**Dancing, talking toy robot with infrared remote**

**Who and why**
- Children from three years up, and the adults who buy for them.
- They want a cheerful robot that dances, repeats what is said to it and makes silly noises.
- It should start from its remote or from a control on the robot itself.

**Goals**
- Volume: 100,000 a year.
- Look: a space-pilot character with a big head, lit eyes and heavy boots, in bright, lasting colours.
- The body, legs and arms all visibly take part in the dance.
- Remote works from 2.5 m, without exact aiming.
- At least 4 hours of dancing on one set of cells.

**Limits**
- Robot no taller than 260 mm at any moment of the dance.
- No more than 600 g with remote and cells.
- Remote no larger than 120 x 65 x 28 mm.
- Factory cost: 7 euros with remote, without cells.

**Supply**
- Robot: 4.5 V from household cells. Remote: household cells too.
- Allowed cells: R6 (14.5 x 50.5 mm) or R03 (10.5 x 44.5 mm).

**Use and abuse**
- Indoors, on smooth tables and floors.
- Children hold it while it dances and force its limbs. It must carry on afterwards.
- 110 N pressed down on the head; 70 N sideways at the middle of the head.
- 25 N up or down at the toe of a boot.
- 70 N pull and 0.45 N m twist on any fixed trim that a child can grip.
- No opening where a moving limb enters the trunk may admit a 5 mm rod.

**Standards**
- EN 71-1 and EN 62115, including battery covers that need a tool and keep their screws.

**Maker**
- A general toy firm with moulding, blow moulding, die casting, presswork, sewing, printing and electronics assembly, and with suppliers of motors, turned parts, springs, rubber and fasteners.

## Design

## What the dance costs in torque

The robot weighs at most about 0.45 kg without its remote. Legs on 4 mm cranks carry the gearbox up and down by about 12 mm each turn, so lifting takes up to 0.45 x 9.81 x 6 = 26 mN m. The body rides on its own 4 mm crank: 0.3 x 9.81 x 4 = 12 mN m. With friction, sliding feet and arms I estimate a peak of 52 mN m, still to be tested.

Abuse is harsher than dancing. A child can hold a leg while the motor runs, or press 110 N on the head. The drive needs a slipping element, and the parts beyond it need real strength.

## One motor for everything

| Choice | Taken | Alternative | Why the alternative loses |
|---|---|---|---|
| Drive | one motor, three cranks | a motor for each leg | Each must still lift the robot when its foot carries it, so neither gets smaller. They also need synchronising, which the 7 euro aim can't bear. |
| Arms | forks on the gearbox, worked by the body's swing | a geared shoulder drive | More gears for a load of a few mN m |
| Robot's cells | three R6 | three R03 | At about 0.35 A with lamps, some 0.8 Ah lasts 2.3 hours; 2 Ah lasts 5.7 |
| Their place | upright in the back | upright above the gearbox | 50 mm more height gives about 283 mm, over the limit |
| Their place | upright in the back | in the boots | Supply leads would flex through ankle and hip at every step |
| Remote's cells | two R03 | two R6 | 4 mm thicker: 28.5 mm, over the limit |

The gearbox is the chassis. The legs hang on its outer cranks, and the shell with head, arms and cells hangs on the middle one.

## From motor to cranks

A size 130 motor gives 0.7 mN m at its best efficiency on 4.5 V and 2.2 stalled. The stages 8:32, 10:30, 9:35 and 8:20 make 117 to 1. At 72% efficiency that is 58 mN m against the 52 needed, and 185 stalled. The cranks turn at about 65 rpm.

The first three stages are module 0.5. From the clutch's pinion onward the teeth are module 0.75, because the cranks bear on each other there. Pressing 110 N on the head puts 110 x 4 = 440 N mm on the body crank. At 7.5 mm radius that is 59 N, and 59 / (4.3 x 0.75 x 0.32) = 57 MPa in a tooth. A side push on the head while both boots are held can put 146 MPa there, over twice what acetal bears. The six 20-tooth gears are therefore die-cast zinc, which yields above 200 MPa.

The clutch has six 45 degree ramps at about 3.5 mm mean radius. Its spring presses with 2.5 N/mm x 3.7 mm = 9.2 N. With friction of 0.2 it lifts at 9.2 x 3.5 x 1.5 x 2.5 = 120 mN m at the cranks. That is over twice the dancing peak. Another 0.6 mm of lift takes 141 mN m, still below the stall on fresh cells, so holding the robot makes the clutch ride over if its ramps bear evenly.

## Feet that step and slide

Each strut has an eye on its crank pin and a slot round a post 23 mm above the crank. Its foot therefore runs in a loop, and the weight changes sides. The ankles move between 88 and 130 mm apart. The soles are smooth because the lighter foot must slide.

The ankles are free hinges, so the floor keeps the soles level. For the toe load, 25 N x 48.6 mm = 1,215 N mm. The plain strut, 10 x 4 mm, sees about 46 MPa. Beside the crank hole only 5.85 mm of width remains: 1,215 / (5.85 x 4² / 6) = 78 MPa. ABS fails there, so the struts are PA6-GF30.

The struts leave the trunk through slots that lips narrow to 4.8 mm.

## Holding up a big head

The head's middle is 106 mm above the body crank, and a guide post 25 mm above it. With the crank's pin level, a 70 N side push loads the post with 70 x 106 / 25 = 297 N and the crank pin with 227 N. The post is 6.5 mm thick with a 4 mm bore: 297 x 1.65 / 23.1 = 21 MPa. The pin sees 227 x 2.3 / 11.7 = 45 MPa. With the pin at the top of its throw, the post is only 21 mm above it, and the stresses rise to 25 and 56 MPa.

As the shell swings, a peg 12.5 mm from each shoulder's axis runs in its fork. Two O-rings join the peg's lever to the arm and slip when a child forces it. Stops lie just beyond the driven range, so the next turn of the dance resets the arm.

## Colour by piece, not by paint

At 100,000 a year moulds pay for themselves, and coloured resin avoids painting.

| Pieces | Material | Process and what it asks |
|---|---|---|
| Head, trunk, arms, boots, soles, trim, remote, doors, keys, switch cap | ABS | injection moulding; drafted walls, mostly 1.5 to 2 mm |
| Gearbox halves, motor cap, speaker clamp | ABS | injection moulding; bearings and posts moulded in |
| Visor, crest, its button, chest lens | PC | injection moulding; passes light |
| First and second gear, clutch, cranks, arm levers | acetal | injection moulding; slides well on steel and ABS |
| The six 20-tooth gears | zinc alloy ZP5 | die casting; greased, the crank gears' square holes 0.04 mm under the shafts' size for the press fit |
| Leg struts | PA6-GF30 | injection moulding; trunnions in one piece |
| Key mat, microphone sleeve | silicone | rubber moulding |
| Battery contacts | DC01, nickel plated | blanked flat, no bends |
| Contact and clutch springs | spring steel | coiled |
| Crank shafts | C10C, zinc plated | cold headed; a 3 mm square turns gear and crank |
| Boards | FR4 | etched and populated |

Bought parts are the motor with pinion, speaker, microphone, lamps, switches, infrared pair, connectors, pins, O-rings, carbon pills, screws and cells. Moulded bearings replace ball bearings, which serves the cost aim.

## Hearing, talking and wiring

The main board stands behind the face, near the eye lamps, microphone and infrared receiver. The speaker sounds through the back of the head. A switch under the crest starts the robot by hand.

Five harnesses end in five different plugs, so none can be swapped. The motor's leads are clipped at both ends of a hanging loop, which takes the body's swing.

## Building and opening it

1. Load the gear case on three jig pins, which hold the crank gears in phase. Close the lid, fit the motor, then press each crank on with its pin at the lid's arrow.
2. Close each sole round its strut's trunnions and hang the legs.
3. Lay arms, fins and gearbox in the rear trunk half and close it with the front.
4. Set the face on the neck, plug in the harnesses and close the head.
5. Build the remote, fit the cells and test.

Screws open the head, trunk and remote. Both battery doors hook in at one end and have a captive screw at the other.

## Check against the brief

- **Dance of body, legs and arms:** met in the motion: the body leans 9 degrees each way, the ankles part by 42 mm, the arms swing 56 degrees; the lively look is to be tested.
- **Talking, noises and both ways to start:** to be tested with the finished electronics.
- **Volume:** moulds and dies suit it; output is to be tested.
- **Look and colour:** coloured resin can't wear off; the look and fading are to be tested.
- **Height 260 mm:** met, about 233 at the highest moment.
- **Mass 600 g:** met on the estimate of 464 g, of which the zinc gears make 24 g. Heavy alkaline cells could add some 30 g.
- **Remote 120 x 65 x 28 mm:** met, about 98 x 53 x 24.5.
- **4.5 V and cell types:** met, 3 x 1.5 V from R6; the remote has two R03.
- **4 hours, 2.5 m range without exact aiming:** to be tested.
- **Side push on the head:** not met yet. It is hardest if both boots are held while the body's crank pin is near the top or bottom of its turn. At the top, 283 x 4 / 7.5 = 151 N loads one tooth, and 151 / (4.3 x 0.75 x 0.32) = 146 MPa. Acetal would fail at about 65 MPa; the zinc teeth yield above 200. The 3 mm squares of shafts and cranks have to be tested at 283 x 4 = 1,132 N mm, together with the 2 mm pin of the gear that links body and legs. The cranks, which are acetal, are the first to watch: their squares see 1,132 x 3 / (5 x 3²) = 75 MPa at the corners, so they have to be zinc or get larger squares.
- **Other head and toe loads:** to be tested. The strut beside its crank hole, the crank teeth and pins, and the legs' guide posts are the first places to watch. The hole's notch can raise the strut's 78 MPa past the 100 or so that moist PA6-GF30 bears; work this out before release, and widen the strut there if it does.
- **Trim loads:** not met yet at the ears; the rest is to be tested. The ear's tongue sees about 16 MPa in twist, but 63 if 70 N pulls the aerial forward, 25 mm up. ABS fails there, so the tongue must be thicker.
- **5 mm rod:** met by the drawn size of the trunk's leg slots, 4.8 mm, and the arms' gaps, 0.3 mm. With only 0.2 mm to spare, the moulded gap is to be tested, and the lips lengthened if it scatters more.
- **Held or forced limbs:** to be tested.
- **EN 71-1 and EN 62115:** to be tested; the door screws are captive.
- **Cost:** not costed; the 7 euros are still to be worked out. One motor, moulded bearings and unpainted ABS serve it.

No clutch protects the train between body and legs. A side push on the head while both boots are held loads its teeth, squares and pin in full, and can overload them, the cranks' squares already at 70 N. I accept two trade-offs. The zinc gears cost more and run louder than acetal ones. The sliding step needs a smooth floor. The clutch is not settled yet: new ramps may bear at their outer ends and hold to about 190 mN m; the motor may then stall even on fresh cells. Shorter ramps or a softer spring must cure that. The controller must also cut the motor off once it has drawn over 0.4 A for a second, against about 0.3 A at the dance's peak, and try again two seconds later; so far only a MOSFET and a shunt are planned for this.

design.py (build123d, millimetres) builds the pieces and their assembly, and ends with product, the parts list, where each made piece names the folder of its shop programs. Its other words: bodies: what moves as one, the first standing still; joins: how the copies of a body hold; joints: a tree, each at 0 in the pose drawn; holds_by: the pair that keeps a setting, or hand, or load; stops: copies that meet at the end of a range; loops: pins that close a linkage; couples: gears, screws, belts and cables; followers: pushed along until they touch; cables: drawn only; order: each copy with the way it comes from, and how far; show: about six seconds of the product at work; along: threaded on before the wire is fixed; beside: lies by the product; pushed: stays until it is moved on; bends: pressed aside as the other moves; yearly: how many are made in a year; spec: the ratings, loads, sizes and flows of such a product; turn: leaves its place by turning; drives: what moves each axis. Part 1 of 4:

FILE: design.py
"""Dancing, talking toy robot with its infrared remote.

One motor in an upright gearbox turns three cranks. Two carry the legs, the third carries the body shell with head, arms and cells.
As the shell swings, forks on the gearbox raise and lower the arms in turn.
Torso and gearbox have their origin on the body crank's axis, the head pieces in the middle of the head; x is to the robot's left, y to its back.
"""

import math
from functools import cache

from build123d import *


# ---- Mouldings and screws
WALL = 2.0
DRAFT, SLIGHT, SHUT_OFF = 1.0, 0.7, 3.5  # on walls, on bosses, ribs and bores, and where steel shuts on steel
CORNER_R, ROOT_R = 0.8, 0.5  # inside, where two walls meet and at the root of a rib
PLAY, LEAD_IN = 0.2, 0.4  # between mouldings, and the chamfer that leads one into another
SHELL_SCREW, SHELL_SCREW_L, SHELL_PILOT, SHELL_BOSS = 2.6, 8, 2.05, 5.0  # thread-forming screws
SMALL_SCREW, SMALL_SCREW_L, SMALL_PILOT, SMALL_BOSS = 2.3, 6, 1.8, 4.4
SHELL_WELL, SMALL_WELL, WELL_WALL = 5.5, 4.9, 1.3  # bores for the screws' heads
WASHER_HEAD, WASHER_HEAD_T = 7.5, 0.6
CAP_SCREW_L, FLANK_SCREW_L = 10, 20  # every thread grips over two diameters or more
DOOR_SCREW_L, DOOR_NECK, DOOR_NECK_L, DOOR_HOLE = 11, 1.6, 6.2, 2.0  # captive (EN 62115): its thread is wider than the door's hole
DOOR_CUP_D, DOOR_CUP_H, DOOR_SINK = 7.4, 3.3, 2  # the cup that sinks its head
DOOR_FLOAT, DOOR_BOSS = DOOR_NECK_L + DOOR_SINK - DOOR_CUP_H, 4.8  # the thread, 4.8 long, leaves the boss before it reaches the door

# ---- Head; outlines are (x, z)
HEAD_Z = 106  # above the body crank
HEAD_W, HEAD_UP, HEAD_DOWN = 54.5, 49.5, 44  # from its middle
HEAD_DEPTH = 46  # each way from the seam
HEAD_FLAT = 51  # seats of the ears
HEAD_SCREWS = [(35, 25), (-35, 25), (40, -20), (-40, -20)]
HEAD_SEAT_Y, HEAD_CORED_Y = -16, -27.3  # the rear wells reach into the face, whose short bosses are cored to the wall
HEAD_WALL, HEAD_RIM, LIP_H, LIP_PLAY = 1.5, 2.0, 1.5, 0.06  # the wall thickens toward the seam, for its lip
NECK_X, NECK_Y = 15, 13  # half axes; oval, so that the head can't turn
NECK_SEAT = (-44.3, -40.7)  # the head's ring round the neck
EYE_X, EYE_Z, EYE_W, EYE_H = 27.3, 6, 9, 14
RECEIVER_Z, RECEIVER_WINDOW = 9.5, (6, 3.5)
RECEIVER_SIZE, RECEIVER_LENS, RECEIVER_Y = (5, 7, 3), 4.4, -43.6  # its lens stands in the window and sees 50 degrees to each side, 37 up and down
NOSE = [(9.5, -7.5), (8, -3), (5.3, -0.2)]
MOUTH = [(0, -28.3), (7, -27.6), (11.3, -24), (13.3, -18), (7, -19), (0, -19.2)]
MOUTH_FLOOR, TEETH_Y, TEETH_Z = -38, -41.3, -24
MIC_Z, MIC_HOLE = -25.4, (7, 2.2)
MIC_POCKET, MIC_POCKET_Y = 8.2, (-36.5, -31.5)
VISOR = [(0, 0.4), (6, 0.2), (9.5, -4.5), (14, -9.5), (22, -12.8), (42, -13.6), (50, -11), (62, -4), (62, 26.4), (42.3, 26.4), (39.8, 19.7), (22, 20.8), (0, 21.1)]
VISOR_T, VISOR_END, BROW_Z = 2.2, -17.6, 17
VISOR_TABS, VISOR_TAB_W = [(19.7, 1.8), (1.8, 2.2)], 10  # place and height of each
VISOR_RIBS = [(38, 0.7), (43, 8.7), (45, -7)]  # inner end and height of the grooves at each temple
CREST_WINGS = [(22.5, 33.5), (32.5, 43.5), (32.5, 58)]
CREST_FEATHERS = [(19.5, 35.5), (27.5, 45), (27.5, 58)]
CREST_MIDDLE = [(9, 26.3), (12.5, 33.5), (19, 50), (19, 58)]
CREST_DIMPLE = [(18.3, 39.5), (23.5, 44.4), (19, 44.8)]
CREST_WING_T, CREST_FEATHER_T, CREST_T = 2.2, 3.0, 4.0
CREST_END = -1
CREST_SCREWS, CREST_PILOT = [(17.5, 37), (-17.5, 37)], 1.95  # polycarbonate takes a wider pilot
BUTTON, BUTTON_TOP, BUTTON_REACH = [(7.5, 29.5), (13.5, 49.5), (13.5, 58)], 49.5, 41.1  # its lower edge lies so far from its hinge
BUTTON_DIMPLES, BUTTON_RING_Z = [(6, 36.6), (8.3, 44.4)], 44.5
BUTTON_PEAK = [(0, -19.5, 49.9), (3, -19, 48.6), (0, -9, 54.2), (0, -3.5, 54.6), (9, -3.5, 52.4), (9, -3.5, 50)]
BUTTON_HINGE, TRUNNION_D, TRUNNION_X = (-3.5, 49.9), 1.8, (12.5, 16.4)  # (y, z) at the crown: 1 N down on the ring clicks the 1.6 N switch
GATE_ROOM, HEAD_GATE_Z = 0.6, -15  # pockets in the crest and in the ear's web clear the gates' vestiges on trunnion and head
BUTTON_FLANGE, BUTTON_FLANGE_T, BUTTON_GAP = [(10.7, 36), (14.8, 49), (14.8, 58)], 1.0, 0.4
BUTTON_STEM, BUTTON_Z, BUTTON_PLAY, BUTTON_TRAVEL = 3.6, 35.8, 0.15, 0.25
BUTTON_LIFT, BUTTON_TURN = 1.7, 1.5  # it stands so far off the head, clicks at so many degrees and has room to 2.5
CREST_LAMP = (8, 38.5)
TRIM_SEAT_Y = -23.5  # where the bosses of crest and boom seat in the face
EAR_BASE = [(7, -19.5), (14.5, -14), (17, 13), (8, 19)]  # (y, z)
EAR_DRUM = [(5, -13.7), (12.5, -10), (16.3, 12.6), (7.6, 18.4)]
EAR_POINT = [(0, -12), (9.5, -7), (12.5, 9), (0, 15)]
EAR_BASE_H, EAR_H, EAR_TIP = 9.3, 14, 17.5
AERIAL = [(0, 17.5), (6.2, 17.5), (4.8, 28), (0.3, 31), (-2.3, 31), (0, 22.5)]
AERIAL_T = 4
EAR_TONGUE, EAR_TONGUE_L, EAR_TONGUE_T, EAR_RIB = 24, 10.5, 2.0, 1.2
EAR_WALL, EAR_DRUM_WALL, EAR_HOLLOW = 1.5, 1.7, 14.2  # the last is the hollow's depth under the point
EAR_BLADE, EAR_BLADE_X = (1.4, 12), 44.5  # a rib of the face that passes through the tongue
BOOM = [(19, -31.5), (23.5, -37), (44.5, -37.3), (46.5, -34.5), (52.5, -31), (55.5, -25.5), (56, -20), (51, -20), (49.5, -25), (45.5, -26), (41, -21.8), (32, -24.3), (20.3, -24.6)]
BOOM_BACK = [(17, -41.4), (31, -36.3), (42, -27.3), (47, -19.5), (57, -2)]  # in plan, (x, y)
BOOM_FRONT = [(17, -41.8), (25.7, -46.3), (36, -41.8), (45.5, -32), (48.5, -24.5), (57, -10)]
BOOM_SCREW, BOOM_PEG = (31.5, -30.3), (24.3, -29.5)
BOOM_BOSS, BOOM_CORED_Y = 5.6, -39
BOOM_HOOK, BOOM_HOOK_AT = (3.8, 3), (53.1, -16.1)  # its tail hooks into a notch in the ear's rim
BOOM_NECK_Y, BOOM_HOOK_Y = -9.6, (-12.8, -5)  # the back of the neck that carries the hook; the hook's root and tip
BOOM_THROAT = [(49, -20.2), (59, -20.2), (59, -12), (49, -12)]  # room behind the neck for the ear's wall

# ---- Electrics in the head, all
BOARD_T, BOARD_Y = 1.2, -16  # the side with the parts looks forward
BOARD = [(37, -13), (37, 15), (13, 42.5)]
BOARD_SCREWS, BOARD_CORED_Y = [(33, -9), (-33, -9), (0, 28.5)], -36
SERIES = {"XH": (2.5, 4.9, 5.75, 7, 9.8, 1.0), "PH": (2.0, 3.9, 4.5, 6, 8, 0.75), "ZH": (1.5, 3.0, 3.5, 4.5, 6.1, 0.7)}  # JST: pitch, length over the end pins, width, height, height with plug, hole
SOCKETS = {"supply": ((22, -7), "XH", 2), "motor": ((-22, -7), "PH", 2), "chest": ((-25, 17), "ZH", 2), "back": ((25, 17), "PH", 4), "face": ((0, -8), "ZH", 5)}  # no two alike
LAMP_PITCH, EYE_LAMP_RISE = 2.54, 4
SPEAKER_Z, SPEAKER_Y, SPEAKER_D, SPEAKER_RIM_T, SPEAKER_SCREW_X = 8, 38, 28, 1.1, 19
CLAMP_T, CLAMP_LUG = 1.4, 6.5
GRILLE = [(-8, 12), (-4, 19), (0, 21), (4, 19), (8, 12)]  # height and length of each slot
SWITCH_Z, SWITCH_Y, SWITCH_HOLES, SWITCH_TRAVEL, SWITCH_LEVER = -25, 33.8, 19, 3, 3
SWITCH_FLOOR, SWITCH_RECESS, SWITCH_KNOB, SWITCH_FLANGE = (35.5, 37), (14, 9), 5.4, (11, 7.4)
SWITCH_KNOB_H, SWITCH_GRIP = 11.6, 0.5  # the ribbed knob stands 2 out of the head

# ---- Torso. Rows: z, half width, depth from the seam, fullness
TORSO = [(-29.8, 2.5, 2.5, 2), (-29.2, 8.5, 8.5, 2), (-27.8, 16, 16, 2.1), (-24, 25, 24, 2.2), (-18, 33, 30, 2.3), (-11, 39, 34.3, 2.4), (-5, 42.8, 36.5, 2.5), (-1, 43.7, 37.1, 2.5),
         (2.5, 42.7, 36.7, 2.5), (5.5, 39.5, 35.2, 2.6), (11, 39.1, 35, 2.7), (19, 38.8, 35.4, 2.8), (26, 38.7, 36, 2.9), (33, 40.5, 36, 3), (41, 42, 35.3, 3),
         (49, 42.2, 33, 3), (55, 42, 29.5, 3), (59, 41.3, 24.5, 3), (62, 40.3, 17, 3), (63.2, 37.5, 9, 3)]
TORSO_WALL, WAIST = 1.6, 1.3  # the wall is so much thicker behind the folds
SHOULDER_X, SHOULDER_Z = 39.5, 44  # the flats that the arms turn on
DECK_W, DECK_Z, DECK_SLOPE = 27, 60.6, 0.09  # the sunk top round the neck
FLANK = [(23.3, 5.2), (48, 5.2), (48, 32), (38, 30), (33, 27), (28, 21), (24.6, 13)]
FLANK_PIPING = [(21.2, 4), (23.8, 4), (25.1, 13), (28.5, 20.7), (33.4, 26.6), (37.5, 29.2), (36.6, 31.3), (31.8, 28.4), (26.4, 22), (22.6, 13.5)]
FOLD_PITCH, FOLD_DEPTH = 5, 1.1
COLLAR = [(14, -35.8, 49.3), (14, -36, 50.6), (31.5, -28, 53), (31.8, -27.6, 54), (12, -29.6, 57.8), (26, -25.3, 58.2), (32, -20, 58.2), (32.1, -20, 53), (12, -26, 49)]
BUCKLE_BASE = [(8.5, -5), (14, 12.5), (8.3, 18.3)]
BUCKLE_FACE = [(5, -2), (9, 11.3), (6.5, 14.5)]
BUCKLE_Y = (-33.5, -40)
STRAP_W, STRAP_T, STRAP_GROOVES_X = 15.5, 2.4, (3.6, 5.6)
STRAP_BED = [(8.6, -23), (10.6, -2.8)]
BELT_FOLD = [(6, -2.3), (25, -0.8), (8.5, 4)]
BELT_LINES = [-9, -3.2]
BELLY_LINES = [[(9.5, 18.6), (17, 21.8), (23, 26)], [(12.5, 16.8), (17, 18.4), (21, 20.7)], [(14, 13), (19, 14), (23.5, 14.6)], [(13.3, 8), (18, 9.2), (22.6, 9.2)]]
BELLY_STEPS = [[(13.9, 5.6), (16.6, 8.8)], [(20.6, 11), (20.8, 14.2)], [(25.2, -15.2), (26.5, -10.9)], [(26.5, -10.9), (29.2, -13)]]
LENS = [(0, 19), (14.3, 25.5), (14.8, 41), (31.6, 51.2), (31, 52.2), (14, 48.4), (0, 48.8)]
LENS_RIM, LENS_BRACKET = [(0, 21.4), (12.5, 27.2), (12.9, 43)], [(5.6, 35.6), (8.2, 37.4), (8.4, 40)]
LENS_WINGS = [[(22.3, 41.2), (33.4, 47), (33, 50.3), (21.2, 43.8)],
              [(17.6, 25.6), (28.3, 31.8), (26.8, 36.2), (35, 41), (34.7, 45.4), (22.4, 38), (24.3, 32.4), (17.2, 27.8)]]
LENS_BACK = [(0, 17.5), (19, 24), (30, 30.5), (35.6, 39.5), (35.6, 51), (31, 53), (14, 50)]
LENS_BOSS_Z, LENS_BOSS_D = 40, 13
LENS_SCREWS, LENS_SEAT_Y, LENS_END = [(19, 33.5), (-19, 33.5)], -27.8, -21
CHEST_LAMP_Y = -29
TORSO_SCREWS = [(29.5, 56.5, 0), (-29.5, 56.5, 0), (32.3, 19, 9.5), (-32.3, 19, 9.5), (0, -22.3, 0)]  # x, z, y where boss and well meet
TORSO_CORED_Y = [-17.5, -17.5, -16, -16, -20]  # each boss is cored to the wall
LEG_SLOT, LEG_SLOT_PLAY = [(8, -34), (50, -34), (50, 7.5), (39, 7.5), (8, -18)], 0.4  # 4.8 wide, so that neither a finger nor the 5 mm rod of EN 71-1 enters
FIN_L, FIN_W, FIN_T, FIN_RISE, FIN_HOLE = 23, 26, 4.4, 17, 7
FIN_AT, FIN_HOLE_X = (40.2, 59), 6.5
FIN_ROOT, FIN_ROOT_T, FIN_HEAD, FIN_HEAD_X = 16, 3.2, 20, (-5.6, -3.6)

# ---- Battery bay for three AA cells (IEC R6, 14.5 x 50.5), all
AA_D, AA_L, CELL_PITCH = 14.3, 50.3, 15.6
BAY_W, BAY_WALL = 46.4, 1.5
BAY_Y, DOOR_Y, BACK_Y = 20.5, 35.5, 37.2  # floor, ledge and outside
CELL_Y = BAY_Y + 7.35
CONTACT_T, CONTACT_W, CONTACT_H, CONTACT_TAIL, CONTACT_TAIL_L, CONTACT_R, CONTACT_SEAT = 0.4, 8, 9, 1.4, 6.3, 0.5, 1
BARB, BARB_R = 0.15, 0.15  # how far it bites into the seat
SPRING_D, SPRING_WIRE, SPRING_L, SPRING_FREE = 5.5, 0.5, 4.3, 7.5
CONTACT_Z = (-8, -8 + AA_L + SPRING_L + 2 * CONTACT_T)  # the backs of the lower and upper plates
BACK_PAD = [(9, -19.2), (27, -12), (27, 53.5)]
DOOR = [(4.3, -17.6), (5, -10), (25, -10), (25, 49.3)]
DOOR_SCREW_Z, DOOR_TAB_X, DOOR_TAB_W = -13.7, 12, 6

# ---- Arms. Rows: x from the shoulder flat, reach, heading in plan, radius
ARM = [(-1, 0, 0, 12.2), (3, 0.2, 7, 12.5), (7.5, 1.7, 19, 12.7), (13.5, 5.6, 35, 12.3), (18.5, 11, 50, 11.7), (21.2, 15, 59, 10.9), (22.7, 17.7, 64, 11.7), (24.3, 21, 70, 11.3),
       (25.3, 23.7, 74, 10.1), (26.3, 27, 79, 10.3), (27.2, 31, 83, 11), (27.8, 34.5, 86, 10.4), (28.1, 37.3, 88, 8.7), (28.5, 41, 90, 8.7), (29.2, 45, 90, 10), (29.9, 51, 90, 10.6), (30.1, 56, 90, 10)]
ELBOW_DROP, ELBOW_SPAN = 7, 48
ARM_WALL, ARM_GAP = 1.8, 0.3
FIST_REACH = 56
FINGERS = [(23.2, 9.8), (28.4, 9.9), (33.4, 9.5), (37.8, 8.6)]  # x, radius of the curl
FINGER_W, FINGER_R, THUMB = 7, 2.5, (19.6, 52.5, 7.2)
SHOULDER_PLATE = [(1.2, -9), (10.9, -7.8), (19.2, -2.2), (25.6, 5.2), (27.6, 10.4), (17, 15), (12, 10), (6.4, 8.2), (1.2, 8)]  # (x, reach)
SHOULDER_WING = [(6.5, 1), (11, 2), (16, 5), (19, 11), (15.5, 8.6), (15.2, 10.4), (12, 7), (6.5, 6), (10, 4.2)]
ARM_SCREWS = [(15, 7.3), (29.6, 48.5)]  # x, reach
JOURNAL, JOURNAL_FLANGE, FLANGE_X, FLANGE_T = 10, 15, -2.7, 1.9
PEG_D, PEG_END, LEVER_L, LEVER_DIP = 4, -20, 12.5, 14.5  # the lever whose peg lies in a fork of the gearbox
LEVER_X, LEVER_W, LEVER_HEAD, LEVER_COLLAR = (-7, -5.4), 6, 8, -5  # a collar keeps it off the gates' vestiges on the arm's flange
RING_BORE, RING_CORD, RINGS_X = 4, 1.5, (-2.6, -0.6)  # O-rings, squeezed 20%: they hold 50 N mm against the arm's 6, and slip before the peg is harmed
RISES = (-33, 27)  # of an arm above level, at its own stops. The fork drives it from -31 to 25, so one turn sets a forced arm right again on its rings
SECTOR_R, SECTOR_X, SECTOR_T, ARM_STOP = 10.5, -3.8, 1.8, (4, 2.6)  # the sector on its flange, and the two ribs that this meets

# ---- Gearbox, all. Places are (x, z)
MODULE, BACKLASH, SHIFT = 0.5, 0.07, 0.3
COARSE, COARSE_SHIFT = 0.75, 0.4  # behind the clutch, where the cranks bear on each other: 110 N on the head stresses a tooth to 57 MPa
MOTOR_TEETH, FIRST_TEETH, SECOND_TEETH, CLUTCH_TEETH, GEAR_TEETH = 8, (32, 10), (30, 9), (35, 8), 20  # wheel and pinion: 117 to 1 in all
THROW, BODY_GUIDE, LEG_GUIDE = 4, 25, 23  # the guide posts stand so far above their cranks
LEG_CRANK = (20.5, -3)  # here the three crank gears mesh with their squares level
MOTOR_AT, MOTOR_Y = (0, 40.5), -10.6
MOTOR_D, MOTOR_FLATS, MOTOR_L, MOTOR_BOSS, MOTOR_TAG_X = 20.1, 15.1, 25, 6.1, 6.6  # size 130
SHAFT_D, SHAFT_HOLE, LID_HOLE = 2, 2.08, 2.15  # the pins sit in the case without play; the lid has room for the scatter of their places
LONG_SHAFT_L, SECOND_SHAFT_L, SHORT_SHAFT_L, SHAFT_FLOOR = 22, 20, 10, 0.9
CRANK_SHAFT_D, CRANK_SHAFT_L, SQUARE, SQUARE_L, SQUARE_R = 4, 13, 3, 10.5, 0.3  # gear and crank sit on its square, the gear against the shoulder
SHAFT_CHAMFERS = (0.7, 0.3)  # at the square's end and at the round one
TIMING_D, TIMING_R = 1.4, 4.3  # jig pins through the case and the crank gears set their phase
PRESS, ZINC_PRESS = 0.06, 0.04  # the zinc gears give less on their squares than acetal does
LID_Y, GEAR_Y, GEAR_FACE, GEAR_HUB, GEAR_RIM = (-3, -1), -3.5, 4.3, 1, 10.2
CASE_FLOOR_Y, TOWER_Y, CASE_WALL = -11, -23.3, 1.6
CLUTCH_Y, SECOND_Y, FIRST_Y, PINION_Y = -9.6, -9.3, -13.7, -15.2  # rear faces
FIRST_FACES, SECOND_FACES = (3.3, 2.8, 0.5), (4.3, 2.8, 0.3)  # pinion, wheel, hub
WEB_HUB, WEB_SINK = 4.8, 1.2  # their wheels' recess, in which the gate's vestige lies
CLUTCH_WHEEL_T, CLUTCH_SLEEVE, CLUTCH_SEAT, CLUTCH_DISC, CLUTCH_RAMPS, RAMP_H, CLUTCH_CAP_D, CLUTCH_CAP_T = 3, 4.3, 3.9, 10, 6, 0.7, 6, 2.2
CLUTCH_SPRING_D, CLUTCH_WIRE, CLUTCH_COILS, CLUTCH_SPRING_L, CLUTCH_SPRING_FREE = 5.7, 0.6, 4, 5.5, 9.2
CASE = [(31.4, -13.4), (31.4, 4), (25, 15), (25, 23), (19.5, 29), (19.5, 48.5), (13, 51.6)]
CASE_R = 9
TOWER = [(7, 5), (18.9, 17), (18.9, 48.1), (12.8, 51)]
CASE_SCREWS = [(11, -9.8), (-11, -9.8), (15.2, 45), (-15.2, 45)]
CAP_FOOT_T, CAP_FOOT_R = 1.2, 3
CAP_WALL, CAP_ROOM, CAP_RIB = 1.2, 0.4, 2  # four ribs centre the motor, whose edge stays clear of the rounded corner
PUSH_BAR, PUSH_BAR_D, PUSH_BAR_END, FORK_PITCH = (25.5, 46), 4, 15.5, 8.6  # a fork's upper prong, and how far the other lies under it
PIN_D, PIN_HOLE, CRANK_D, CRANK_HUB = 5, 5.3, 13, 7
THRUST_RIB_X, GUIDE_Y, GUIDE_WALL = 6, 16, 2.6
GUIDE_D, GUIDE_SLOT, GUIDE_SHOULDER, GUIDE_BORE = 6.5, 6.85, 9, 4  # 70 N on the head stresses this post to 21 MPa, the crank's pin to 45
GUIDE_RAMP_Z, GUIDE_RAMP = BODY_GUIDE + THROW + 1, 20  # above the post's stroke the guide falls away, so that it passes the motor's cap and rear boss
POST_GUSSET, POST_GUSSET_T = [(22, -1.5), (22, 2.3), (13, 2.3), (3, 14.5)], 2.6  # (x, y)
EYE_GUSSET_T, EYE_GUSSET_Y = 1.8, 11.6
LEAD_D, CLIP_SIZE, CLIP_GAP = 1, (1.6, 2.4), 0.8  # a clip pinches its lead's insulation
CLIP_PITCH = CLIP_SIZE[0] + CLIP_GAP
BAY_CLIPS_Z, MOTOR_CLIP_X, LOOP_CLIP = (20, 40), -9.7, (-21.8, 40)

# ---- Legs, from the crank pin with the guide slot upright
LEG_Y, LEG_W = (2.8, 6.8), 11
KNEE, ANKLE = (20.5, -16), (34.5, -38)
ANKLE_PIN, ANKLE_PIN_L, ANKLE_H = 4, 8.8, 25  # trunnions moulded on the strut
ANKLE_ENTRY_X = -5.6  # where they pass through the cuff
ANKLE_RANGE = (-5, 21)
ANKLE_WEB, ANKLE_WEB_X = (1, 24), 2.4  # a web on each side of the trunnion ties each of the boot's ribs to the instep or the heel

# ---- Left boot, from the sole under the ankle. Rows: z, inner and outer side, toe, heel, fullness
BOOT = [(0, -30.8, 30.8, -43.8, 30, 2.7), (6, -30.4, 30.4, -43.1, 29.6, 2.7), (12, -29.2, 29.2, -40.8, 28.3, 2.6), (17, -27, 26.8, -35.5, 25.5, 2.5), (21, -24.5, 23.9, -28.7, 23, 2.4),
        (25, -21.6, 20, -22.7, 20.6, 2.4), (29, -19.6, 16.3, -19.5, 18.8, 2.4), (35, -18.8, 13.8, -18, 17.8, 2.4), (52, -18, 11, -17, 17, 2.4)]
BOOT_WALL = 1.6
SOLE_HEEL = BOOT[0][4] - BOOT_WALL - GATE_ROOM - PLAY  # a flat that keeps the gate's vestige off the boot
BOOT_SEAM_Y, BOOT_SEAM_SLOPE = -12, 0.24  # the widest line
CUFF_AT, CUFF_SIZE, CUFF_H, CUFF_DISH = (-3.8, -0.4, 40.8), (18.2, 19.9), 7.5, 2.2
CUFF_SLANT, CUFF_DIP = 23, 6  # down toward the other boot, and toward the toe
BOOT_SLOT = (-17.4, 0.7)  # its ends stop the ankle
BOOT_STRAP = [(-8.2, 14), (6.5, 14), (6.2, 39), (-7.8, 33.5)]
BOOT_WING = [(-3, 21.5), (1.2, 21.5), (1.2, 25), (4.2, 26.3), (4.7, 29.7), (2.3, 28.2), (0.7, 28.9), (3, 31.3), (3.1, 34.6), (0, 31.7), (-3.7, 29.8)]
BOOT_BUTTON, BOOT_BUTTON_R = (-0.8, -29.3, 20.3), 4.7
BOOT_PIPING = [(28.2, 6), (26, 12), (21.5, 17.5), (15, 21.5), (7, 23.5)]
BOOT_PIPING_END = [(-27.5, 3), (-27.6, 11.5), (-32, 16), (-40, 16), (-40, 3)]  # (y, z): on the steep sides it ends blunt
BOOT_HOLLOW = [(26.8, 14.5), (33, 14.5), (33, 24), (18, 24)]
BOOT_CROSS = (8, 40.5)
BOOT_CREASES = [[(10.2, 25), (10.8, 32)], [(-27.6, 11.5), (-24.6, 10)], [(-28.4, 7), (-25.2, 8.6)]]
TOE_TAB = (24, 7)
SOLE_T, SOLE_SCREWS, SOLE_SEAT = 1.5, [(18, -10), (-18, -10)], 4.5  # smooth, as the lighter foot must slide at each step

# ---- Remote, from the middle of its face
REMOTE = [(0, -37.8), (23.3, -49), (23.9, -30), (21.7, 6), (23, 16), (27.5, 28.4), (0, 53)]
REMOTE_T, REMOTE_WALL = 22.5, 1.7
TOP_KEY, TOP_KEY_Y = [(-25, -9), (25, -9), (0, 18.5)], 30.5
KEY = [(-16, -7.4), (11.8, -7.4), (16, 7.4), (-11.8, 7.4)]
KEY_Y = (7.8, -14)
KEY_RISE, KEY_TRAVEL = 2, 0.8
KEY_FOOT, KEY_FLANGE = -REMOTE_WALL - 1.05, 0.9
FLASH = [(15.3, -36), (21.3, -24.3), (17.8, -24), (19.6, -11), (15, -25.8), (18, -26)]
MAT_Z, MAT_T, MAT_SIZE, MAT_R, REMOTE_BOARD_T = -6.6, 1, (24, 64), 4, 1.2
PILL_D, PILL_T = 3, 0.6
REMOTE_BOARD_Y, REMOTE_PEGS = 9, [(9.3, 17.8), (-8, -3.1)]
REMOTE_SCREWS = [(17, -3.1), (-17, -3.1), (17.5, -38.5), (-17.5, -38.5)]
EMITTER_Y, EMITTER_Z = 42, -11.5
EMITTER_WINDOW, REMOTE_TONGUE = 5.4, 8.4  # the back's tongue rests on the shoulders beside the window
AAA_D, AAA_L, AAA_PITCH = 10.3, 44.3, 11.6  # IEC R03, 10.5 x 44.5
REMOTE_BAY_W, REMOTE_FLOOR_Z, REMOTE_DOOR_T = 22.6, -10, 1.5
AAA_Z = REMOTE_FLOOR_Z - AAA_D / 2 - PLAY
REMOTE_CONTACT_Y = (-29, -29 + AAA_L + SPRING_L + 2 * CONTACT_T)
REMOTE_TAILS = [(way * AAA_PITCH / 2, REMOTE_CONTACT_Y[1] - CONTACT_T / 2) for way in (-1, 1)]  # minus and plus, soldered into the board
REMOTE_DOOR = [(12.9, -30.6), (12.9, 22.2), (5, 22.2), (4.3, 30)]
REMOTE_DOOR_SCREW_Y = 26
REMOTE_AT, REMOTE_TILT = (108.5, -14, 54.2), (64, 10.5, 16)


# ---------------------------------------------------------------- outlines and simple bodies
def slope(degrees):
    return math.tan(math.radians(degrees))


def flipped(points):
    return [(-x, y) for x, y in reversed(points)]


def both(half):
    """A whole outline from its right half."""
    return [*half, *(p for p in flipped(half) if p[0])]


def shifted(points, dx, dy):
    return [(x + dx, y + dy) for x, y in points]


def oblong(width, height, x=0, y=0):
    return shifted(both([(width / 2, -height / 2), (width / 2, height / 2)]), x, y)


def grown(points, by):
    """The outline with each side moved outward."""
    corners = [Vector(p) for p in points]
    way = math.copysign(1, sum(a.cross(b).Z for a, b in zip(corners, corners[1:] + corners[:1])))
    out = []
    for before, here, after in zip(corners[-1:] + corners, corners, corners[1:] + corners[:1]):
        m, n = (side.normalized().cross(Vector(0, 0, way)) for side in (here - before, after - here))
        moved = here + (m + n) * (by / (1 + m.dot(n)))
        out.append((moved.X, moved.Y))
    return out


def band(line, width):
    """The outline of a narrow band along a line that runs mostly across."""
    return [*shifted(line, 0, -width / 2), *shifted(line[::-1], 0, width / 2)]


def stroke(a, b, width):
    """The outline of a narrow straight line between two points."""
    a, b = Vector(a), Vector(b)
    side = (b - a).normalized().cross(Vector(0, 0, width / 2))
    return [(p.X, p.Y) for p in (a + side, b + side, b - side, a - side)]


def rounded(points, radius=0):
    """A closed wire; each corner takes the radius, or as much of it as its sides allow."""
    corners = [Vector(p) for p in points]
    if not radius:
        return Wire.make_polygon(corners)
    arcs = []
    for before, here, after in zip(corners[-1:] + corners, corners, corners[1:] + corners[:1]):
        a, b = before - here, after - here
        half = math.radians(a.get_angle(b)) / 2
        leg = min(radius / math.tan(half), 0.46 * a.length, 0.46 * b.length)
        middle = (a.normalized() + b.normalized()).normalized() * (leg * (1 - math.sin(half)) / math.cos(half))
        arcs.append((here + a.normalized() * leg, here + middle, here + b.normalized() * leg))
    return Wire([edge for arc, following in zip(arcs, arcs[1:] + arcs[:1]) for edge in (Edge.make_three_point_arc(*arc), Edge.make_line(arc[2], following[0]))])


def prism(points, start, end, radius=0, draft=DRAFT, plane=Plane.XY):
    """The outline, true to size at start and narrowing by the draft toward end, both along the plane's normal."""
    inset = abs(end - start) * slope(draft)
    if not draft:
        return Solid.extrude(plane.offset(start) * Face(rounded(points, radius)), plane.z_dir * (end - start))
    return Solid.make_loft([plane.offset(start) * rounded(points, radius), plane.offset(end) * rounded(grown(points, -inset), radius)], ruled=True)


def along_y(points, start, end, radius=0, draft=DRAFT):
    """A prism of an (x, z) outline, from one y to another."""
    return prism(points, -start, -end, radius, draft, Plane.XZ)


def level(body, axis, at):
    """The edges that lie at one height along an axis."""
    return body.edges().filter_by(lambda edge: all(abs((edge @ t).dot(axis.direction) - at) < 1e-4 for t in (0, 0.5, 1)))


def eased(body, axis, at, radius=CORNER_R):
    """The body with its edges at that height rounded: a moulding's hollow, or its outside."""
    return body.fillet(radius, level(body, axis, at))


def footed(body, plane, radius=ROOT_R):
    """A rib or wall with a fillet round its root, where it rises from the plane."""
    with BuildPart() as standing:
        add([body, prism(oblong(200, 200), 0, -0.2, draft=0, plane=plane)])
        fillet([edge for wire in standing.faces().filter_by(plane).sort_by(SortBy.AREA)[-2:] for hole in wire.inner_wires() for edge in hole.edges() if abs(plane.to_local_coords(edge @ 0).Z) < 1e-4], radius)
    return standing.part


def rod(start, end, d, draft=0.0):
    """A round body of diameter d at start that widens by the draft toward end."""
    way = Vector(end) - Vector(start)
    plane = Plane(start, z_dir=way)
    return Solid.make_cone(d / 2, d / 2 + way.length * slope(draft), way.length, plane) if draft else Solid.make_cylinder(d / 2, way.length, plane)


def post(at, start, end, d, draft=SLIGHT):
    """A rod along y at (x, z)."""
    return rod((at[0], start, at[1]), (at[0], end, at[1]), d, draft)


def pillar(at, start, end, d, draft=SLIGHT):
    """A rod along z at (x, y)."""
    return rod((*at, start), (*at, end), d, draft)


def nosed(at, tip, foot, d, draft=SLIGHT, lead=LEAD_IN):
    """A post with a chamfer at its tip."""
    neck_y = tip + math.copysign(lead, foot - tip)
    return post(at, neck_y, foot, d, draft).fuse(post(at, tip, neck_y, d - 2 * lead, 45))


def funnel(at, y, depth, d):
    """The lead-in of a hole along y that begins at y and goes on toward y + depth."""
    return post(at, y + depth, y - math.copysign(0.1, depth), d - 0.04, 45)


def pilot(start, way, depth, d):
    """A tapered hole for a thread-forming screw, of diameter d where the thread grips."""
    return rod(start, Vector(start) + Vector(way) * depth, d + 0.07, -SLIGHT)


def pilot_y(at, start, depth, d):
    return pilot((at[0], start, at[1]), (0, 1, 0), depth, d)


def pilot_z(at, start, depth, d):
    return pilot((*at, start), (0, 0, 1), depth, d)


def oval(a, b, start, end):
    return Solid.extrude(Face(Wire([Edge.make_ellipse(a, b, Plane.XY.offset(start))])), (0, 0, end - start))


def layer(outer, inner, *outlines):
    """What lies between two skins within the outlines."""
    with BuildPart() as patch:
        add(outlines)
        add(outer, mode=Mode.INTERSECT)
        add(inner, mode=Mode.SUBTRACT)
    return patch.part


def above(skin, *outlines):
    """What the outlines hold outside a skin: cut from a piece, it leaves a recess with that skin as its floor."""
    with BuildPart() as patch:
        add(outlines)
        add(skin, mode=Mode.SUBTRACT)
    return patch.part


def within(skin, *outlines):
    """What the outlines hold inside a skin: added to a piece, it is a relief with that skin as its top."""
    with BuildPart() as patch:
        add(outlines)
        add(skin, mode=Mode.INTERSECT)
    return patch.part


# ---------------------------------------------------------------- sculpted skins
def even(rows, step, sizes=3):
    """Rows at even steps, on curves that pass through the given ones and never overshoot them."""
    spans = [math.dist(a[:sizes], b[:sizes]) for a, b in zip(rows, rows[1:])]
    rates = [[(v - u) / h for u, v in zip(a, b)] for a, b, h in zip(rows, rows[1:], spans)]
    slopes = [rates[0], *([2 * p * q / (p + q) if p * q > 0 else 0 for p, q in zip(a, b)] for a, b in zip(rates, rates[1:])), rates[-1]]
    out, count = [], round(sum(spans) / step)
    for i in range(count + 1):
        s, k = i * sum(spans) / count, 0
        while k < len(spans) - 1 and s > spans[k]:
            s, k = s - spans[k], k + 1
        t, h = s / spans[k], spans[k]
        out.append([(1 + 2 * t) * (1 - t) ** 2 * a + t * (1 - t) ** 2 * h * p + t * t * (3 - 2 * t) * b + t * t * (t - 1) * h * q
                    for a, b, p, q in zip(rows[k], rows[k + 1], slopes[k], slopes[k + 1])])
    return out


def arch(middle, across, out, fullness, lean=0.0, steps=10):
    """Half a superellipse from middle + across over middle + out to middle - across; both ends lean in by the slope lean, for draft."""
    middle, across, out = Vector(middle), Vector(across), Vector(out)
    tuck, points = min(lean * out.length / across.length, 0.3), []
    for k in range(steps + 1):
        c, s = math.cos(math.pi * k / steps), math.sin(math.pi * k / steps) * (k < steps)
        r = (abs(c) ** fullness + s ** fullness) ** (-1 / fullness)
        points.append(middle + across * (r * c * (1 - tuck * r * s)) + out * (r * s))
    ways = [(out - across * tuck) * (math.pi / steps), (out + across * tuck) * (-math.pi / steps)]
    return Edge.make_spline(points, ways, parameters=list(range(steps + 1)), scale=False)


def head_section(y, grow, depth=0.0):
    """The head's outline at a share of its depth."""
    wide, up, down = ((1 - depth ** power) ** (1 / power) * (1 - 0.03 * depth) for power in (2.5, 2.3, 3.6))
    across = ((HEAD_W + grow) * wide, 0, 0)
    return Wire([arch((0, y, 0), across, (0, 0, (HEAD_UP + grow) * up), 2 + 0.3 * wide, steps=8),
                 arch((0, y, 0), across, (0, 0, -(HEAD_DOWN + grow) * down), 2 + 0.75 * wide, steps=8)])


@cache
def dome(grow=0.0, side=-1, past=0.0, rim=0.0):
    """Half of the head's skin, grown or shrunk; side -1 is the face. It begins past the seam if it is to cut, and rim draws it in further there."""
    depths = (0, 0.17, 0.34, 0.5, 0.65, 0.78, 0.88, 0.95, 0.985, 0.998)
    return Solid.make_loft([head_section(side * ((HEAD_DEPTH + grow) * depth if depth else -past), grow - rim * math.cos(math.pi / 2 * min(depth / 0.6, 1)) ** 2, depth) for depth in depths])


def head_ring(outer, inner, start, end):
    return Solid.extrude(Face(head_section(start, outer), [head_section(start, inner)]), (0, end - start, 0))


def flats(x, side, low=-70):
    """What lies outside x and -x above low, leaning in from the seam for draft."""
    plan = [(x + 3 * slope(DRAFT), -3 * side), (70, -3 * side), (70, 60 * side), (x - 60 * slope(DRAFT), 60 * side)]
    return [prism(points, low, 70, draft=0) for points in (plan, flipped(plan))]


@cache
def skull(grow=0.0, side=-1, past=0.0, rim=0.0):
    """The dome with the ears' flats."""
    return dome(grow, side, past, rim).cut(*flats(HEAD_FLAT + grow - rim, side))


def trunk_rows(grow, low, high, belly=0.0):
    rows = []
    for z, wide, deep, fullness in even(TORSO, 3.2):
        by = grow - belly * math.sin(math.pi * min(max((z + 2) / 40, 0), 1)) ** 0.25
        lift = grow * (min(z + 1, 0) / 28.5 + max(z - 41, 0) / 22.2)
        if low <= z <= high:
            rows.append((z + lift, wide + by * min(wide / 38, 1), deep + by * (1 if z > 0 else min(deep / 33, 1)), fullness))
    return rows


def trunk_loft(rows, side, past):
    wires = []
    for k, (z, wide, deep, fullness) in enumerate(rows):
        before, after = rows[max(k - 1, 0)], rows[min(k + 1, len(rows) - 1)]
        steep = min(math.hypot(1, (after[1] - before[1]) / (after[0] - before[0])), 4)
        curve = arch((0, -side * past, z), (wide, 0, 0), (0, side * (deep + past), 0), fullness, slope(1.5) * steep)
        wires.append(Wire([curve, Edge.make_line(curve @ 1, curve @ 0)]))
    return Solid.make_loft(wires)


@cache
def trunk(grow=0.0, side=-1, past=0.0, low=-99, high=99, belly=0.0):
    """Half of the torso's skin between two heights, grown or shrunk; belly draws the waist in further."""
    return trunk_loft(trunk_rows(grow, low, high, belly), side, past)


def folds(side):
    """The waist a little under the skin, in soft folds."""
    rows = []
    for z, wide, deep, fullness in even(TORSO, FOLD_PITCH / 4):
        by = 0.35 + FOLD_DEPTH * math.sin(math.pi * (z - 8) / FOLD_PITCH) ** 2
        if 3.5 <= z <= 34:
            rows.append((z, wide - by, deep - by, fullness))
    return trunk_loft(rows, side, 1)


def deck(grow, side):
    """What is taken off the top of the torso round the neck."""
    wide, sections = DECK_W - grow, []
    for y in (-3, 45):
        z = DECK_Z + grow - y * DECK_SLOPE
        sections.append(Plane.XZ.offset(-side * y) * rounded(both([(wide + y * slope(DRAFT), z), (wide + 4 + y * slope(DRAFT), z + 14)])))
    return Solid.make_loft(sections, ruled=True)


@cache
def chest(grow=0.0, side=-1, past=0.0):
    """The trunk with its shoulder flats and deck. Shrunk by their wall, it is the hollow, which keeps clear of the folds."""
    top = TORSO[-1][0] + grow - 0.05
    roof = prism([(-3 * side, top + 3 * slope(2)), (30 * side, top - 30 * slope(2)), (30 * side, 70), (-3 * side, 70)], -50, 50, draft=0, plane=Plane.YZ)
    return trunk(grow / WALL * TORSO_WALL, side, past, belly=-grow / WALL * WAIST).cut(*flats(SHOULDER_X + grow, side, 24), deck(grow, side), roof)


def droop(reach):
    """How far the arm's middle hangs under the line from shoulder to fist."""
    return -ELBOW_DROP * math.sin(math.pi * min(max(reach / ELBOW_SPAN, 0), 1)) ** 2


@cache
def sleeve(grow=0.0):
    """The left arm's skin from the shoulder to the knuckles; it reaches along -y."""
    wires = []
    for x, reach, heading, radius in even(ARM, 1.9, 2):
        radius, hand = radius + grow, min(max((reach - 41) / 8, 0), 1)
        halves = []
        for way in (1, -1):
            points = []
            for k in range(7):
                c, s = math.cos(k * math.pi / 6), math.sin(k * math.pi / 6) * (k < 6)
                r = radius * (abs(c) ** (2 + hand) + s ** (2 + hand)) ** (-1 / (2 + hand))
                u = reach - way * r * s * math.cos(math.radians(heading))
                points.append((x + way * r * s * math.sin(math.radians(heading)), -u, r * c * (1 - 0.1 * hand) + droop(u)))
            level = Vector(math.sin(math.radians(heading)), math.cos(math.radians(heading)), 0) * (way * radius * math.pi / 6)
            fall = (droop(reach - level.Y / 100) - droop(reach)) * 100
            halves.append(Edge.make_spline(points, [level + (0, 0, fall), -level - (0, 0, fall)], parameters=list(range(7)), scale=False))
        wires.append(Wire(halves))
    return Solid.make_loft(wires)


def arm_side(side, lift=0.0, size=40):
    """All that lies above (1) or below (-1) the arm's seam."""
    with BuildPart() as room:
        with BuildSketch(Plane.YZ.offset(-size)):
            with BuildLine():
                Spline([(-u, droop(u) + lift) for u in range(0, ELBOW_SPAN + 1, 4)], tangents=[(-1, 0), (-1, 0)])
                Polyline((-ELBOW_SPAN, lift), (-3 * size, lift), (-3 * size, side * size), (size, side * size), (size, lift), (0, lift))
            make_face()
        extrude(amount=3 * size)
    return room.part


def boot_section(row, grow=0.0):
    z, inner, outer, toe, heel, fullness = row
    middle = ((inner + outer) / 2, BOOT_SEAM_Y + z * BOOT_SEAM_SLOPE, z)
    return Wire([arch(middle, ((outer - inner) / 2 + grow, 0, 0), (0, end - middle[1], 0), fullness, slope(1.5), 8) for end in (toe - grow, heel + grow)])


@cache
def last(grow=0.0):
    """The left boot's skin, grown or shrunk square to its instep. All but the true skin reach below the sole."""
    rows, wires = even([(z, toe, inner, outer, heel, n) for z, inner, outer, toe, heel, n in BOOT], 2.2), []
    for k, (z, toe, inner, outer, heel, fullness) in enumerate(rows):
        before, after = rows[max(k - 1, 0)], rows[min(k + 1, len(rows) - 1)]
        rise = math.atan2(after[1] - before[1], after[0] - before[0])
        lift = grow * math.sin(rise) * 0.7 if k else -abs(grow)
        wires.append(boot_section((z + lift, inner, outer, toe, heel, fullness), grow * (1 - 0.3 * math.sin(rise))))
    return Solid.make_loft(wires)


def cuff_plane(drop):
    x, y, z = CUFF_AT
    return Plane((x, y, z - drop), x_dir=(1, 0, slope(CUFF_SLANT)), z_dir=(-slope(CUFF_SLANT), -slope(CUFF_DIP), 1))


def cuff_loft(steps):
    """A loft through slanted ovals, each so far under the cuff's top and so far inside its outline."""
    a, b = CUFF_SIZE
    return Solid.make_loft([cuff_plane(drop) * Wire([arch((0, 0, 0), (a - inset, 0, 0), (0, way * (b - inset), 0), 2.5, slope(1.5), 8) for way in (1, -1)])
                            for drop, inset in steps], ruled=True)


def over_cuff(drop):
    return prism(oblong(90, 90), 0, 40, draft=0, plane=cuff_plane(drop))


# ---------------------------------------------------------------- the train and the pose
def centres(a, b, module=MODULE):
    return module * (a + b) / 2


def between(a, from_a, b, from_b):
    """The place at these distances from a and b, left of the line from a to b."""
    span = math.dist(a, b)
    angle = math.atan2(b[1] - a[1], b[0] - a[0]) + math.acos((from_a ** 2 + span ** 2 - from_b ** 2) / (2 * from_a * span))
    return a[0] + from_a * math.cos(angle), a[1] + from_a * math.sin(angle)


def polar(at, distance, degrees):
    return at[0] + distance * math.cos(math.radians(degrees)), at[1] + distance * math.sin(math.radians(degrees))


GEAR_CENTRES = centres(GEAR_TEETH, GEAR_TEETH, COARSE)
CENTRE_AT = (0, GEAR_CENTRES)
CRANKS_AT, CRANK_TURNS = [LEG_CRANK, *flipped([LEG_CRANK]), (0, 0)], [180, 0, 0]  # left leg, right leg, body
IDLERS_AT = both([between(CENTRE_AT, GEAR_CENTRES, LEG_CRANK, GEAR_CENTRES)])
CLUTCH_AT = polar(CENTRE_AT, centres(GEAR_TEETH, CLUTCH_TEETH[1], COARSE) + COARSE * COARSE_SHIFT, 45)
SECOND_AT = polar(CLUTCH_AT, centres(CLUTCH_TEETH[0], SECOND_TEETH[1]), 160)
FIRST_AT = between(SECOND_AT, centres(SECOND_TEETH[0], FIRST_TEETH[1]), MOTOR_AT, centres(FIRST_TEETH[0], MOTOR_TEETH))
LEG_POSTS = both([(LEG_CRANK[0], LEG_CRANK[1] + LEG_GUIDE)])


# ---------------------------------------------------------------- head
def neck_ring(side):
    """The ring that grips the neck, with draft on its two faces."""
    low, high = NECK_SEAT
    outline = oblong(2 * NECK_X + 9, high - low, 0, (low + high) / 2)
    return [within(oval(NECK_X + 4, NECK_Y + 4, low - 1, high - 1.7), along_y(outline, 0, side * 20, draft=SLIGHT)),
            within(dome(-WALL / 2, side, 1), along_y(outline, 0, side * 30, draft=-SLIGHT))]


def head_notches(side):
    """Openings in the seam, for the neck and the ears' tongues."""
    tongues = [along_y(oblong(8, EAR_TONGUE + 2 * PLAY, x), -side * 2, side * EAR_TONGUE_T / 2, draft=0) for x in (HEAD_FLAT, -HEAD_FLAT)]
    return [oval(NECK_X + PLAY, NECK_Y + PLAY, NECK_SEAT[0] - 1, NECK_SEAT[1] + 2), *tongues]


def trim_wells(grow=0.0):
    """Wells in the face for the bosses of crest and boom."""
    return [post(at, TRIM_SEAT_Y + grow, -HEAD_DEPTH, d + 2 * (PLAY + grow)) for screws, d in ((CREST_SCREWS, SMALL_BOSS), ([BOOM_SCREW], BOOM_BOSS)) for at in screws]


def mouth(grow=0.0):
    return along_y(grown(both(MOUTH), grow), MOUTH_FLOOR + grow, -HEAD_DEPTH, 3, -DRAFT)


def ear_blade(way):
    """The end of the rib that passes through an ear's tongue, with its lead-in."""
    steps = ((-EAR_TONGUE_T, 0), (EAR_TONGUE_T / 2 + PLAY, -0.05), (EAR_TONGUE_T + PLAY, -LEAD_IN))
    return Solid.make_loft([Plane.XZ.offset(-y) * rounded(grown(oblong(*EAR_BLADE, way * EAR_BLADE_X), grow)) for y, grow in steps], ruled=True)

def button_heel():
    """The rib on the crown that the button's trunnions lean on, and the pads under them."""
    (y, z), (inner, outer), r = BUTTON_HINGE, TRUNNION_X, TRUNNION_D / 2
    pads = [along_y(oblong(outer - inner - 0.4, 2, way * (inner + outer) / 2, z - r - 1.05), 0, y - r + 0.1, draft=SLIGHT) for way in (1, -1)]
    return [within(dome(BUTTON_LIFT + 1, -1, 1), along_y(oblong(2 * outer - 0.1, 12, 0, z + 3), 0, y + r + 0.1, draft=SLIGHT)), *pads]


def make_face_shell():
    eyes, (wide, high, deep) = both([(EYE_X, EYE_Z)]), RECEIVER_SIZE
    bosses = [post(at, y, -HEAD_DEPTH, SHELL_BOSS) for screws, y in ((HEAD_SCREWS, HEAD_SEAT_Y), (BOARD_SCREWS, BOARD_Y)) for at in screws]
    tubes = [along_y(oblong(EYE_W + 3.2, EYE_H + 3.2, *at), BOARD_Y - EYE_LAMP_RISE, -HEAD_DEPTH, 4, -SLIGHT) for at in eyes]  # they keep each eye's light to its window
    with BuildPart() as room:
        add(skull(-HEAD_WALL, -1, 1, HEAD_RIM - HEAD_WALL))
        add([*bosses, *tubes, mouth(MIC_POCKET_Y[0] - MOUTH_FLOOR)], mode=Mode.SUBTRACT)
        fillet(room.edges(Select.NEW), ROOT_R)
        add([along_y(oblong(*size, way * x), -EAR_TONGUE_T / 2, -HEAD_DEPTH, draft=-SLIGHT)
             for size, x in ((EAR_BLADE, EAR_BLADE_X), ((6, EAR_RIB), EAR_BLADE_X + 3)) for way in (1, -1)], mode=Mode.SUBTRACT)
        # the receiver's pocket, and the backs of the wells
        add([along_y(oblong(wide + 2.6, high + 1.3, 0, RECEIVER_Z + 0.65), RECEIVER_Y + deep, -HEAD_DEPTH, 0, -SLIGHT), *trim_wells(WELL_WALL)], mode=Mode.SUBTRACT)
        add(post((0, MIC_Z), MIC_POCKET_Y[1], -HEAD_DEPTH, MIC_POCKET + 2.6), mode=Mode.SUBTRACT)
    with BuildPart() as face:
        add(skull())
        add(Solid.make_loft([Plane.XZ.offset(depth) * rounded(grown(both(NOSE), -inset), 3) for depth, inset in ((44.6, 0), (47.2, 0.5), (48.2, 1.7))], ruled=True))
        add(button_heel())
        add(room.part, mode=Mode.SUBTRACT)
        add(head_ring(-HEAD_RIM / 2 - LIP_PLAY, LIP_PLAY - HEAD_RIM, -0.5, LIP_H).cut(along_y(oblong(130, 50), -1, 3, draft=0), along_y(oblong(44, 20, 0, -HEAD_DOWN), -1, 3, draft=0)))
        add([*neck_ring(-1), ear_blade(1), ear_blade(-1)])
        add(head_notches(-1), mode=Mode.SUBTRACT)
        add([mouth().cut(along_y(oblong(21, 12, 0, TEETH_Z + 6), MOUTH_FLOOR + 1, TEETH_Y, 2)), *trim_wells()], mode=Mode.SUBTRACT)
        windows = [along_y(oblong(EYE_W, EYE_H, *at), -HEAD_DEPTH, BOARD_Y, 2.5, -SLIGHT) for at in eyes]
        windows += [along_y(oblong(VISOR_TAB_W + PLAY, high + PLAY, 0, z), -HEAD_DEPTH - 1, -40, draft=0) for z, high in VISOR_TABS]
        windows += [along_y(oblong(*RECEIVER_WINDOW, 0, RECEIVER_Z), -HEAD_DEPTH - 1, -40, draft=0), along_y(oblong(*MIC_HOLE, 0, MIC_Z), -40, -35, 0.8, 0)]
        windows += [post(at, -38, -24, 4.5) for at in both([CREST_LAMP])]
        windows += [along_y(oblong(wide + 0.1, high + 0.6, 0, RECEIVER_Z - 0.25), RECEIVER_Y, RECEIVER_Y + deep + 1, 0, -SLIGHT),
                    post((0, RECEIVER_Z), RECEIVER_Y - 1.2, RECEIVER_Y + 0.2, RECEIVER_LENS - 1, 28)]
        add(windows, mode=Mode.SUBTRACT)
        holes = [pilot_y(at, HEAD_SEAT_Y, HEAD_CORED_Y - HEAD_SEAT_Y, SHELL_PILOT) for at in HEAD_SCREWS]
        holes += [pilot_y(at, BOARD_Y, BOARD_CORED_Y - BOARD_Y, SHELL_PILOT) for at in BOARD_SCREWS]
        holes += [post(at, TRIM_SEAT_Y - 1, TRIM_SEAT_Y + 2, SMALL_SCREW + PLAY, 0) for at in (*CREST_SCREWS, BOOM_SCREW)]
        holes += [post((0, BUTTON_Z - 0.7), -38, TRIM_SEAT_Y, BUTTON_STEM + 2.2), post((0, MIC_Z), *MIC_POCKET_Y, MIC_POCKET), post(BOOM_PEG, -44, -30, 2.6)]
        add(holes, mode=Mode.SUBTRACT)
    return face.part


def screw_well(at, start, grow=0.0):
    """The bore that a shell screw's head sinks into from behind; start is where its floor meets the boss."""
    return post(at, start + WALL - min(grow * WALL / WELL_WALL, WALL), HEAD_DEPTH + 2, SHELL_WELL + 2 * grow)


def switch_recess(grow=0.0):
    return along_y(grown(oblong(*SWITCH_RECESS, 0, SWITCH_Z), grow), SWITCH_FLOOR[1] - grow, HEAD_DEPTH + 2, 2, -DRAFT)


def make_rear_head():
    speaker = (0, SPEAKER_Z)
    clamp_screws, switch_screws = both([(SPEAKER_SCREW_X, SPEAKER_Z)]), both([(SWITCH_HOLES / 2, SWITCH_Z)])
    wells = [screw_well(at, HEAD_SEAT_Y, WELL_WALL) for at in HEAD_SCREWS]
    with BuildPart() as seat:
        add(post(speaker, SPEAKER_Y - SPEAKER_RIM_T + 0.2, HEAD_DEPTH, SPEAKER_D + 2.6))
        add([post(speaker, SPEAKER_Y, 30, SPEAKER_D + 2 * PLAY), post(speaker, SPEAKER_Y - 2, HEAD_DEPTH, SPEAKER_D - 2.6, -SLIGHT)], mode=Mode.SUBTRACT)
    with BuildPart() as room:
        add(skull(-HEAD_WALL, 1, 1, HEAD_RIM - HEAD_WALL))
        add([*wells, switch_recess(SWITCH_FLOOR[1] - SWITCH_FLOOR[0]), *(post(at, SPEAKER_Y - SPEAKER_RIM_T, HEAD_DEPTH, SMALL_BOSS) for at in clamp_screws)], mode=Mode.SUBTRACT)
        fillet(room.edges(Select.NEW).filter_by_position(Axis.Y, 2, HEAD_DEPTH), ROOT_R)
        add(seat.part, mode=Mode.SUBTRACT)
        add([post(at, SWITCH_Y, HEAD_DEPTH, SMALL_BOSS - 0.2) for at in switch_screws], mode=Mode.SUBTRACT)
    with BuildPart() as shell:
        add(skull(0, 1))
        add(room.part, mode=Mode.SUBTRACT)
        add(head_ring(-HEAD_RIM / 2, -HEAD_RIM - 1, -1, LIP_H + PLAY).cut(along_y(oblong(130, 49), -2, 3, draft=0), along_y(oblong(43, 20, 0, -HEAD_DOWN), -2, 3, draft=0)), mode=Mode.SUBTRACT)
        add([*neck_ring(1), *(nosed(at, HEAD_SEAT_Y, 1, SHELL_WELL + 2 * WELL_WALL - 0.1) for at in HEAD_SCREWS)])
        add([*head_notches(1), switch_recess(), *(screw_well(at, HEAD_SEAT_Y) for at in HEAD_SCREWS)], mode=Mode.SUBTRACT)
        holes = [along_y(oblong(length, 2, 0, SPEAKER_Z + z), 41, HEAD_DEPTH + 1, 1, 0) for z, length in GRILLE]
        holes += [along_y(oblong(SWITCH_KNOB + SWITCH_TRAVEL + 2 * PLAY, SWITCH_KNOB + 2 * PLAY, 0, SWITCH_Z), 34, 38, 0.5, 0)]
        holes += [post(at, HEAD_SEAT_Y - 1, HEAD_SEAT_Y + 3, SHELL_SCREW + PLAY, 0) for at in HEAD_SCREWS]
        holes += [pilot_y(at, 35, 7.3, SMALL_PILOT) for at in clamp_screws] + [pilot_y(at, 32, 7.8, SMALL_PILOT) for at in switch_screws]
        add(holes, mode=Mode.SUBTRACT)
    return shell.part


def visor_outline(grow=0.0):
    return along_y(grown(both(VISOR), grow), VISOR_END, -HEAD_DEPTH - 4, 4, SLIGHT)


def make_visor():
    brow = along_y(both([(0, BROW_Z), (38, BROW_Z - 0.8), (41.5, 22)]), -20, -50, draft=-SLIGHT)
    ribs = [along_y(oblong(52 - x, 0.8, way * (52 + x) / 2, z), -19, -42, draft=-SLIGHT) for x, z in VISOR_RIBS for way in (1, -1)]
    tabs = [along_y(oblong(VISOR_TAB_W, high, 0, z), -48, -39, draft=SLIGHT) for z, high in VISOR_TABS]
    with BuildPart() as visor:
        add(layer(dome(VISOR_T), dome(0.1), visor_outline()))
        add(above(dome(VISOR_T - 0.5), brow, *ribs), mode=Mode.SUBTRACT)
        add(layer(dome(0.8), dome(-WALL - 1.5), *tabs))
    return visor.part


def crest_outline(half):
    return along_y(both(half), CREST_END, -HEAD_DEPTH, 2.5, SLIGHT)


def button_outline(end, grow=0.0):
    """Its lower edge is an arc about the hinge, which the crest's opening follows further."""
    return along_y(grown(both(shifted(BUTTON[:1], 0, -3 * grow) + BUTTON[1:]), grow), end, -HEAD_DEPTH, 1, SLIGHT) & axle(-20, 20, 2 * (BUTTON_REACH + grow), *BUTTON_HINGE)


def make_crest():
    (y, z), r = BUTTON_HINGE, TRUNNION_D / 2 + 0.1
    flange_room = within(dome(BUTTON_LIFT + BUTTON_FLANGE_T + 0.1), along_y(grown(both(shifted(BUTTON_FLANGE[:1], 0, -1.3) + BUTTON_FLANGE[1:]), BUTTON_GAP), CREST_END + 1, -HEAD_DEPTH, draft=SLIGHT))
    trunnion_room = along_y(oblong(2 * (TRUNNION_X[1] + PLAY), 6, 0, z + r - 3), y - r, CREST_END + 1, draft=-SLIGHT)
    gate_room = along_y(oblong(2 * GATE_ROOM, 6, TRUNNION_X[1] + PLAY, z + r - 3), y - PLAY, CREST_END + 1, draft=-SLIGHT)
    with BuildPart() as crest:
        add(within(dome(CREST_T), crest_outline(CREST_MIDDLE)))
        add(within(dome(CREST_FEATHER_T), crest_outline(CREST_FEATHERS)))
        add(within(dome(CREST_WING_T), crest_outline(CREST_WINGS)))
        add(dome(0.1), mode=Mode.SUBTRACT)
        add(above(dome(CREST_FEATHER_T - 0.5), *(along_y(points, -12, -HEAD_DEPTH, 1, -SLIGHT) for points in (CREST_DIMPLE, flipped(CREST_DIMPLE)))) - crest_outline(CREST_MIDDLE), mode=Mode.SUBTRACT)
        add([button_outline(CREST_END + 1, BUTTON_GAP), flange_room, trunnion_room, gate_room], mode=Mode.SUBTRACT)
        add(within(dome(1), *(post(at, TRIM_SEAT_Y, -HEAD_DEPTH, SMALL_BOSS) for at in CREST_SCREWS)))
        add([pilot_y(at, TRIM_SEAT_Y, -SMALL_SCREW_L, CREST_PILOT) for at in CREST_SCREWS], mode=Mode.SUBTRACT)
    return crest.part
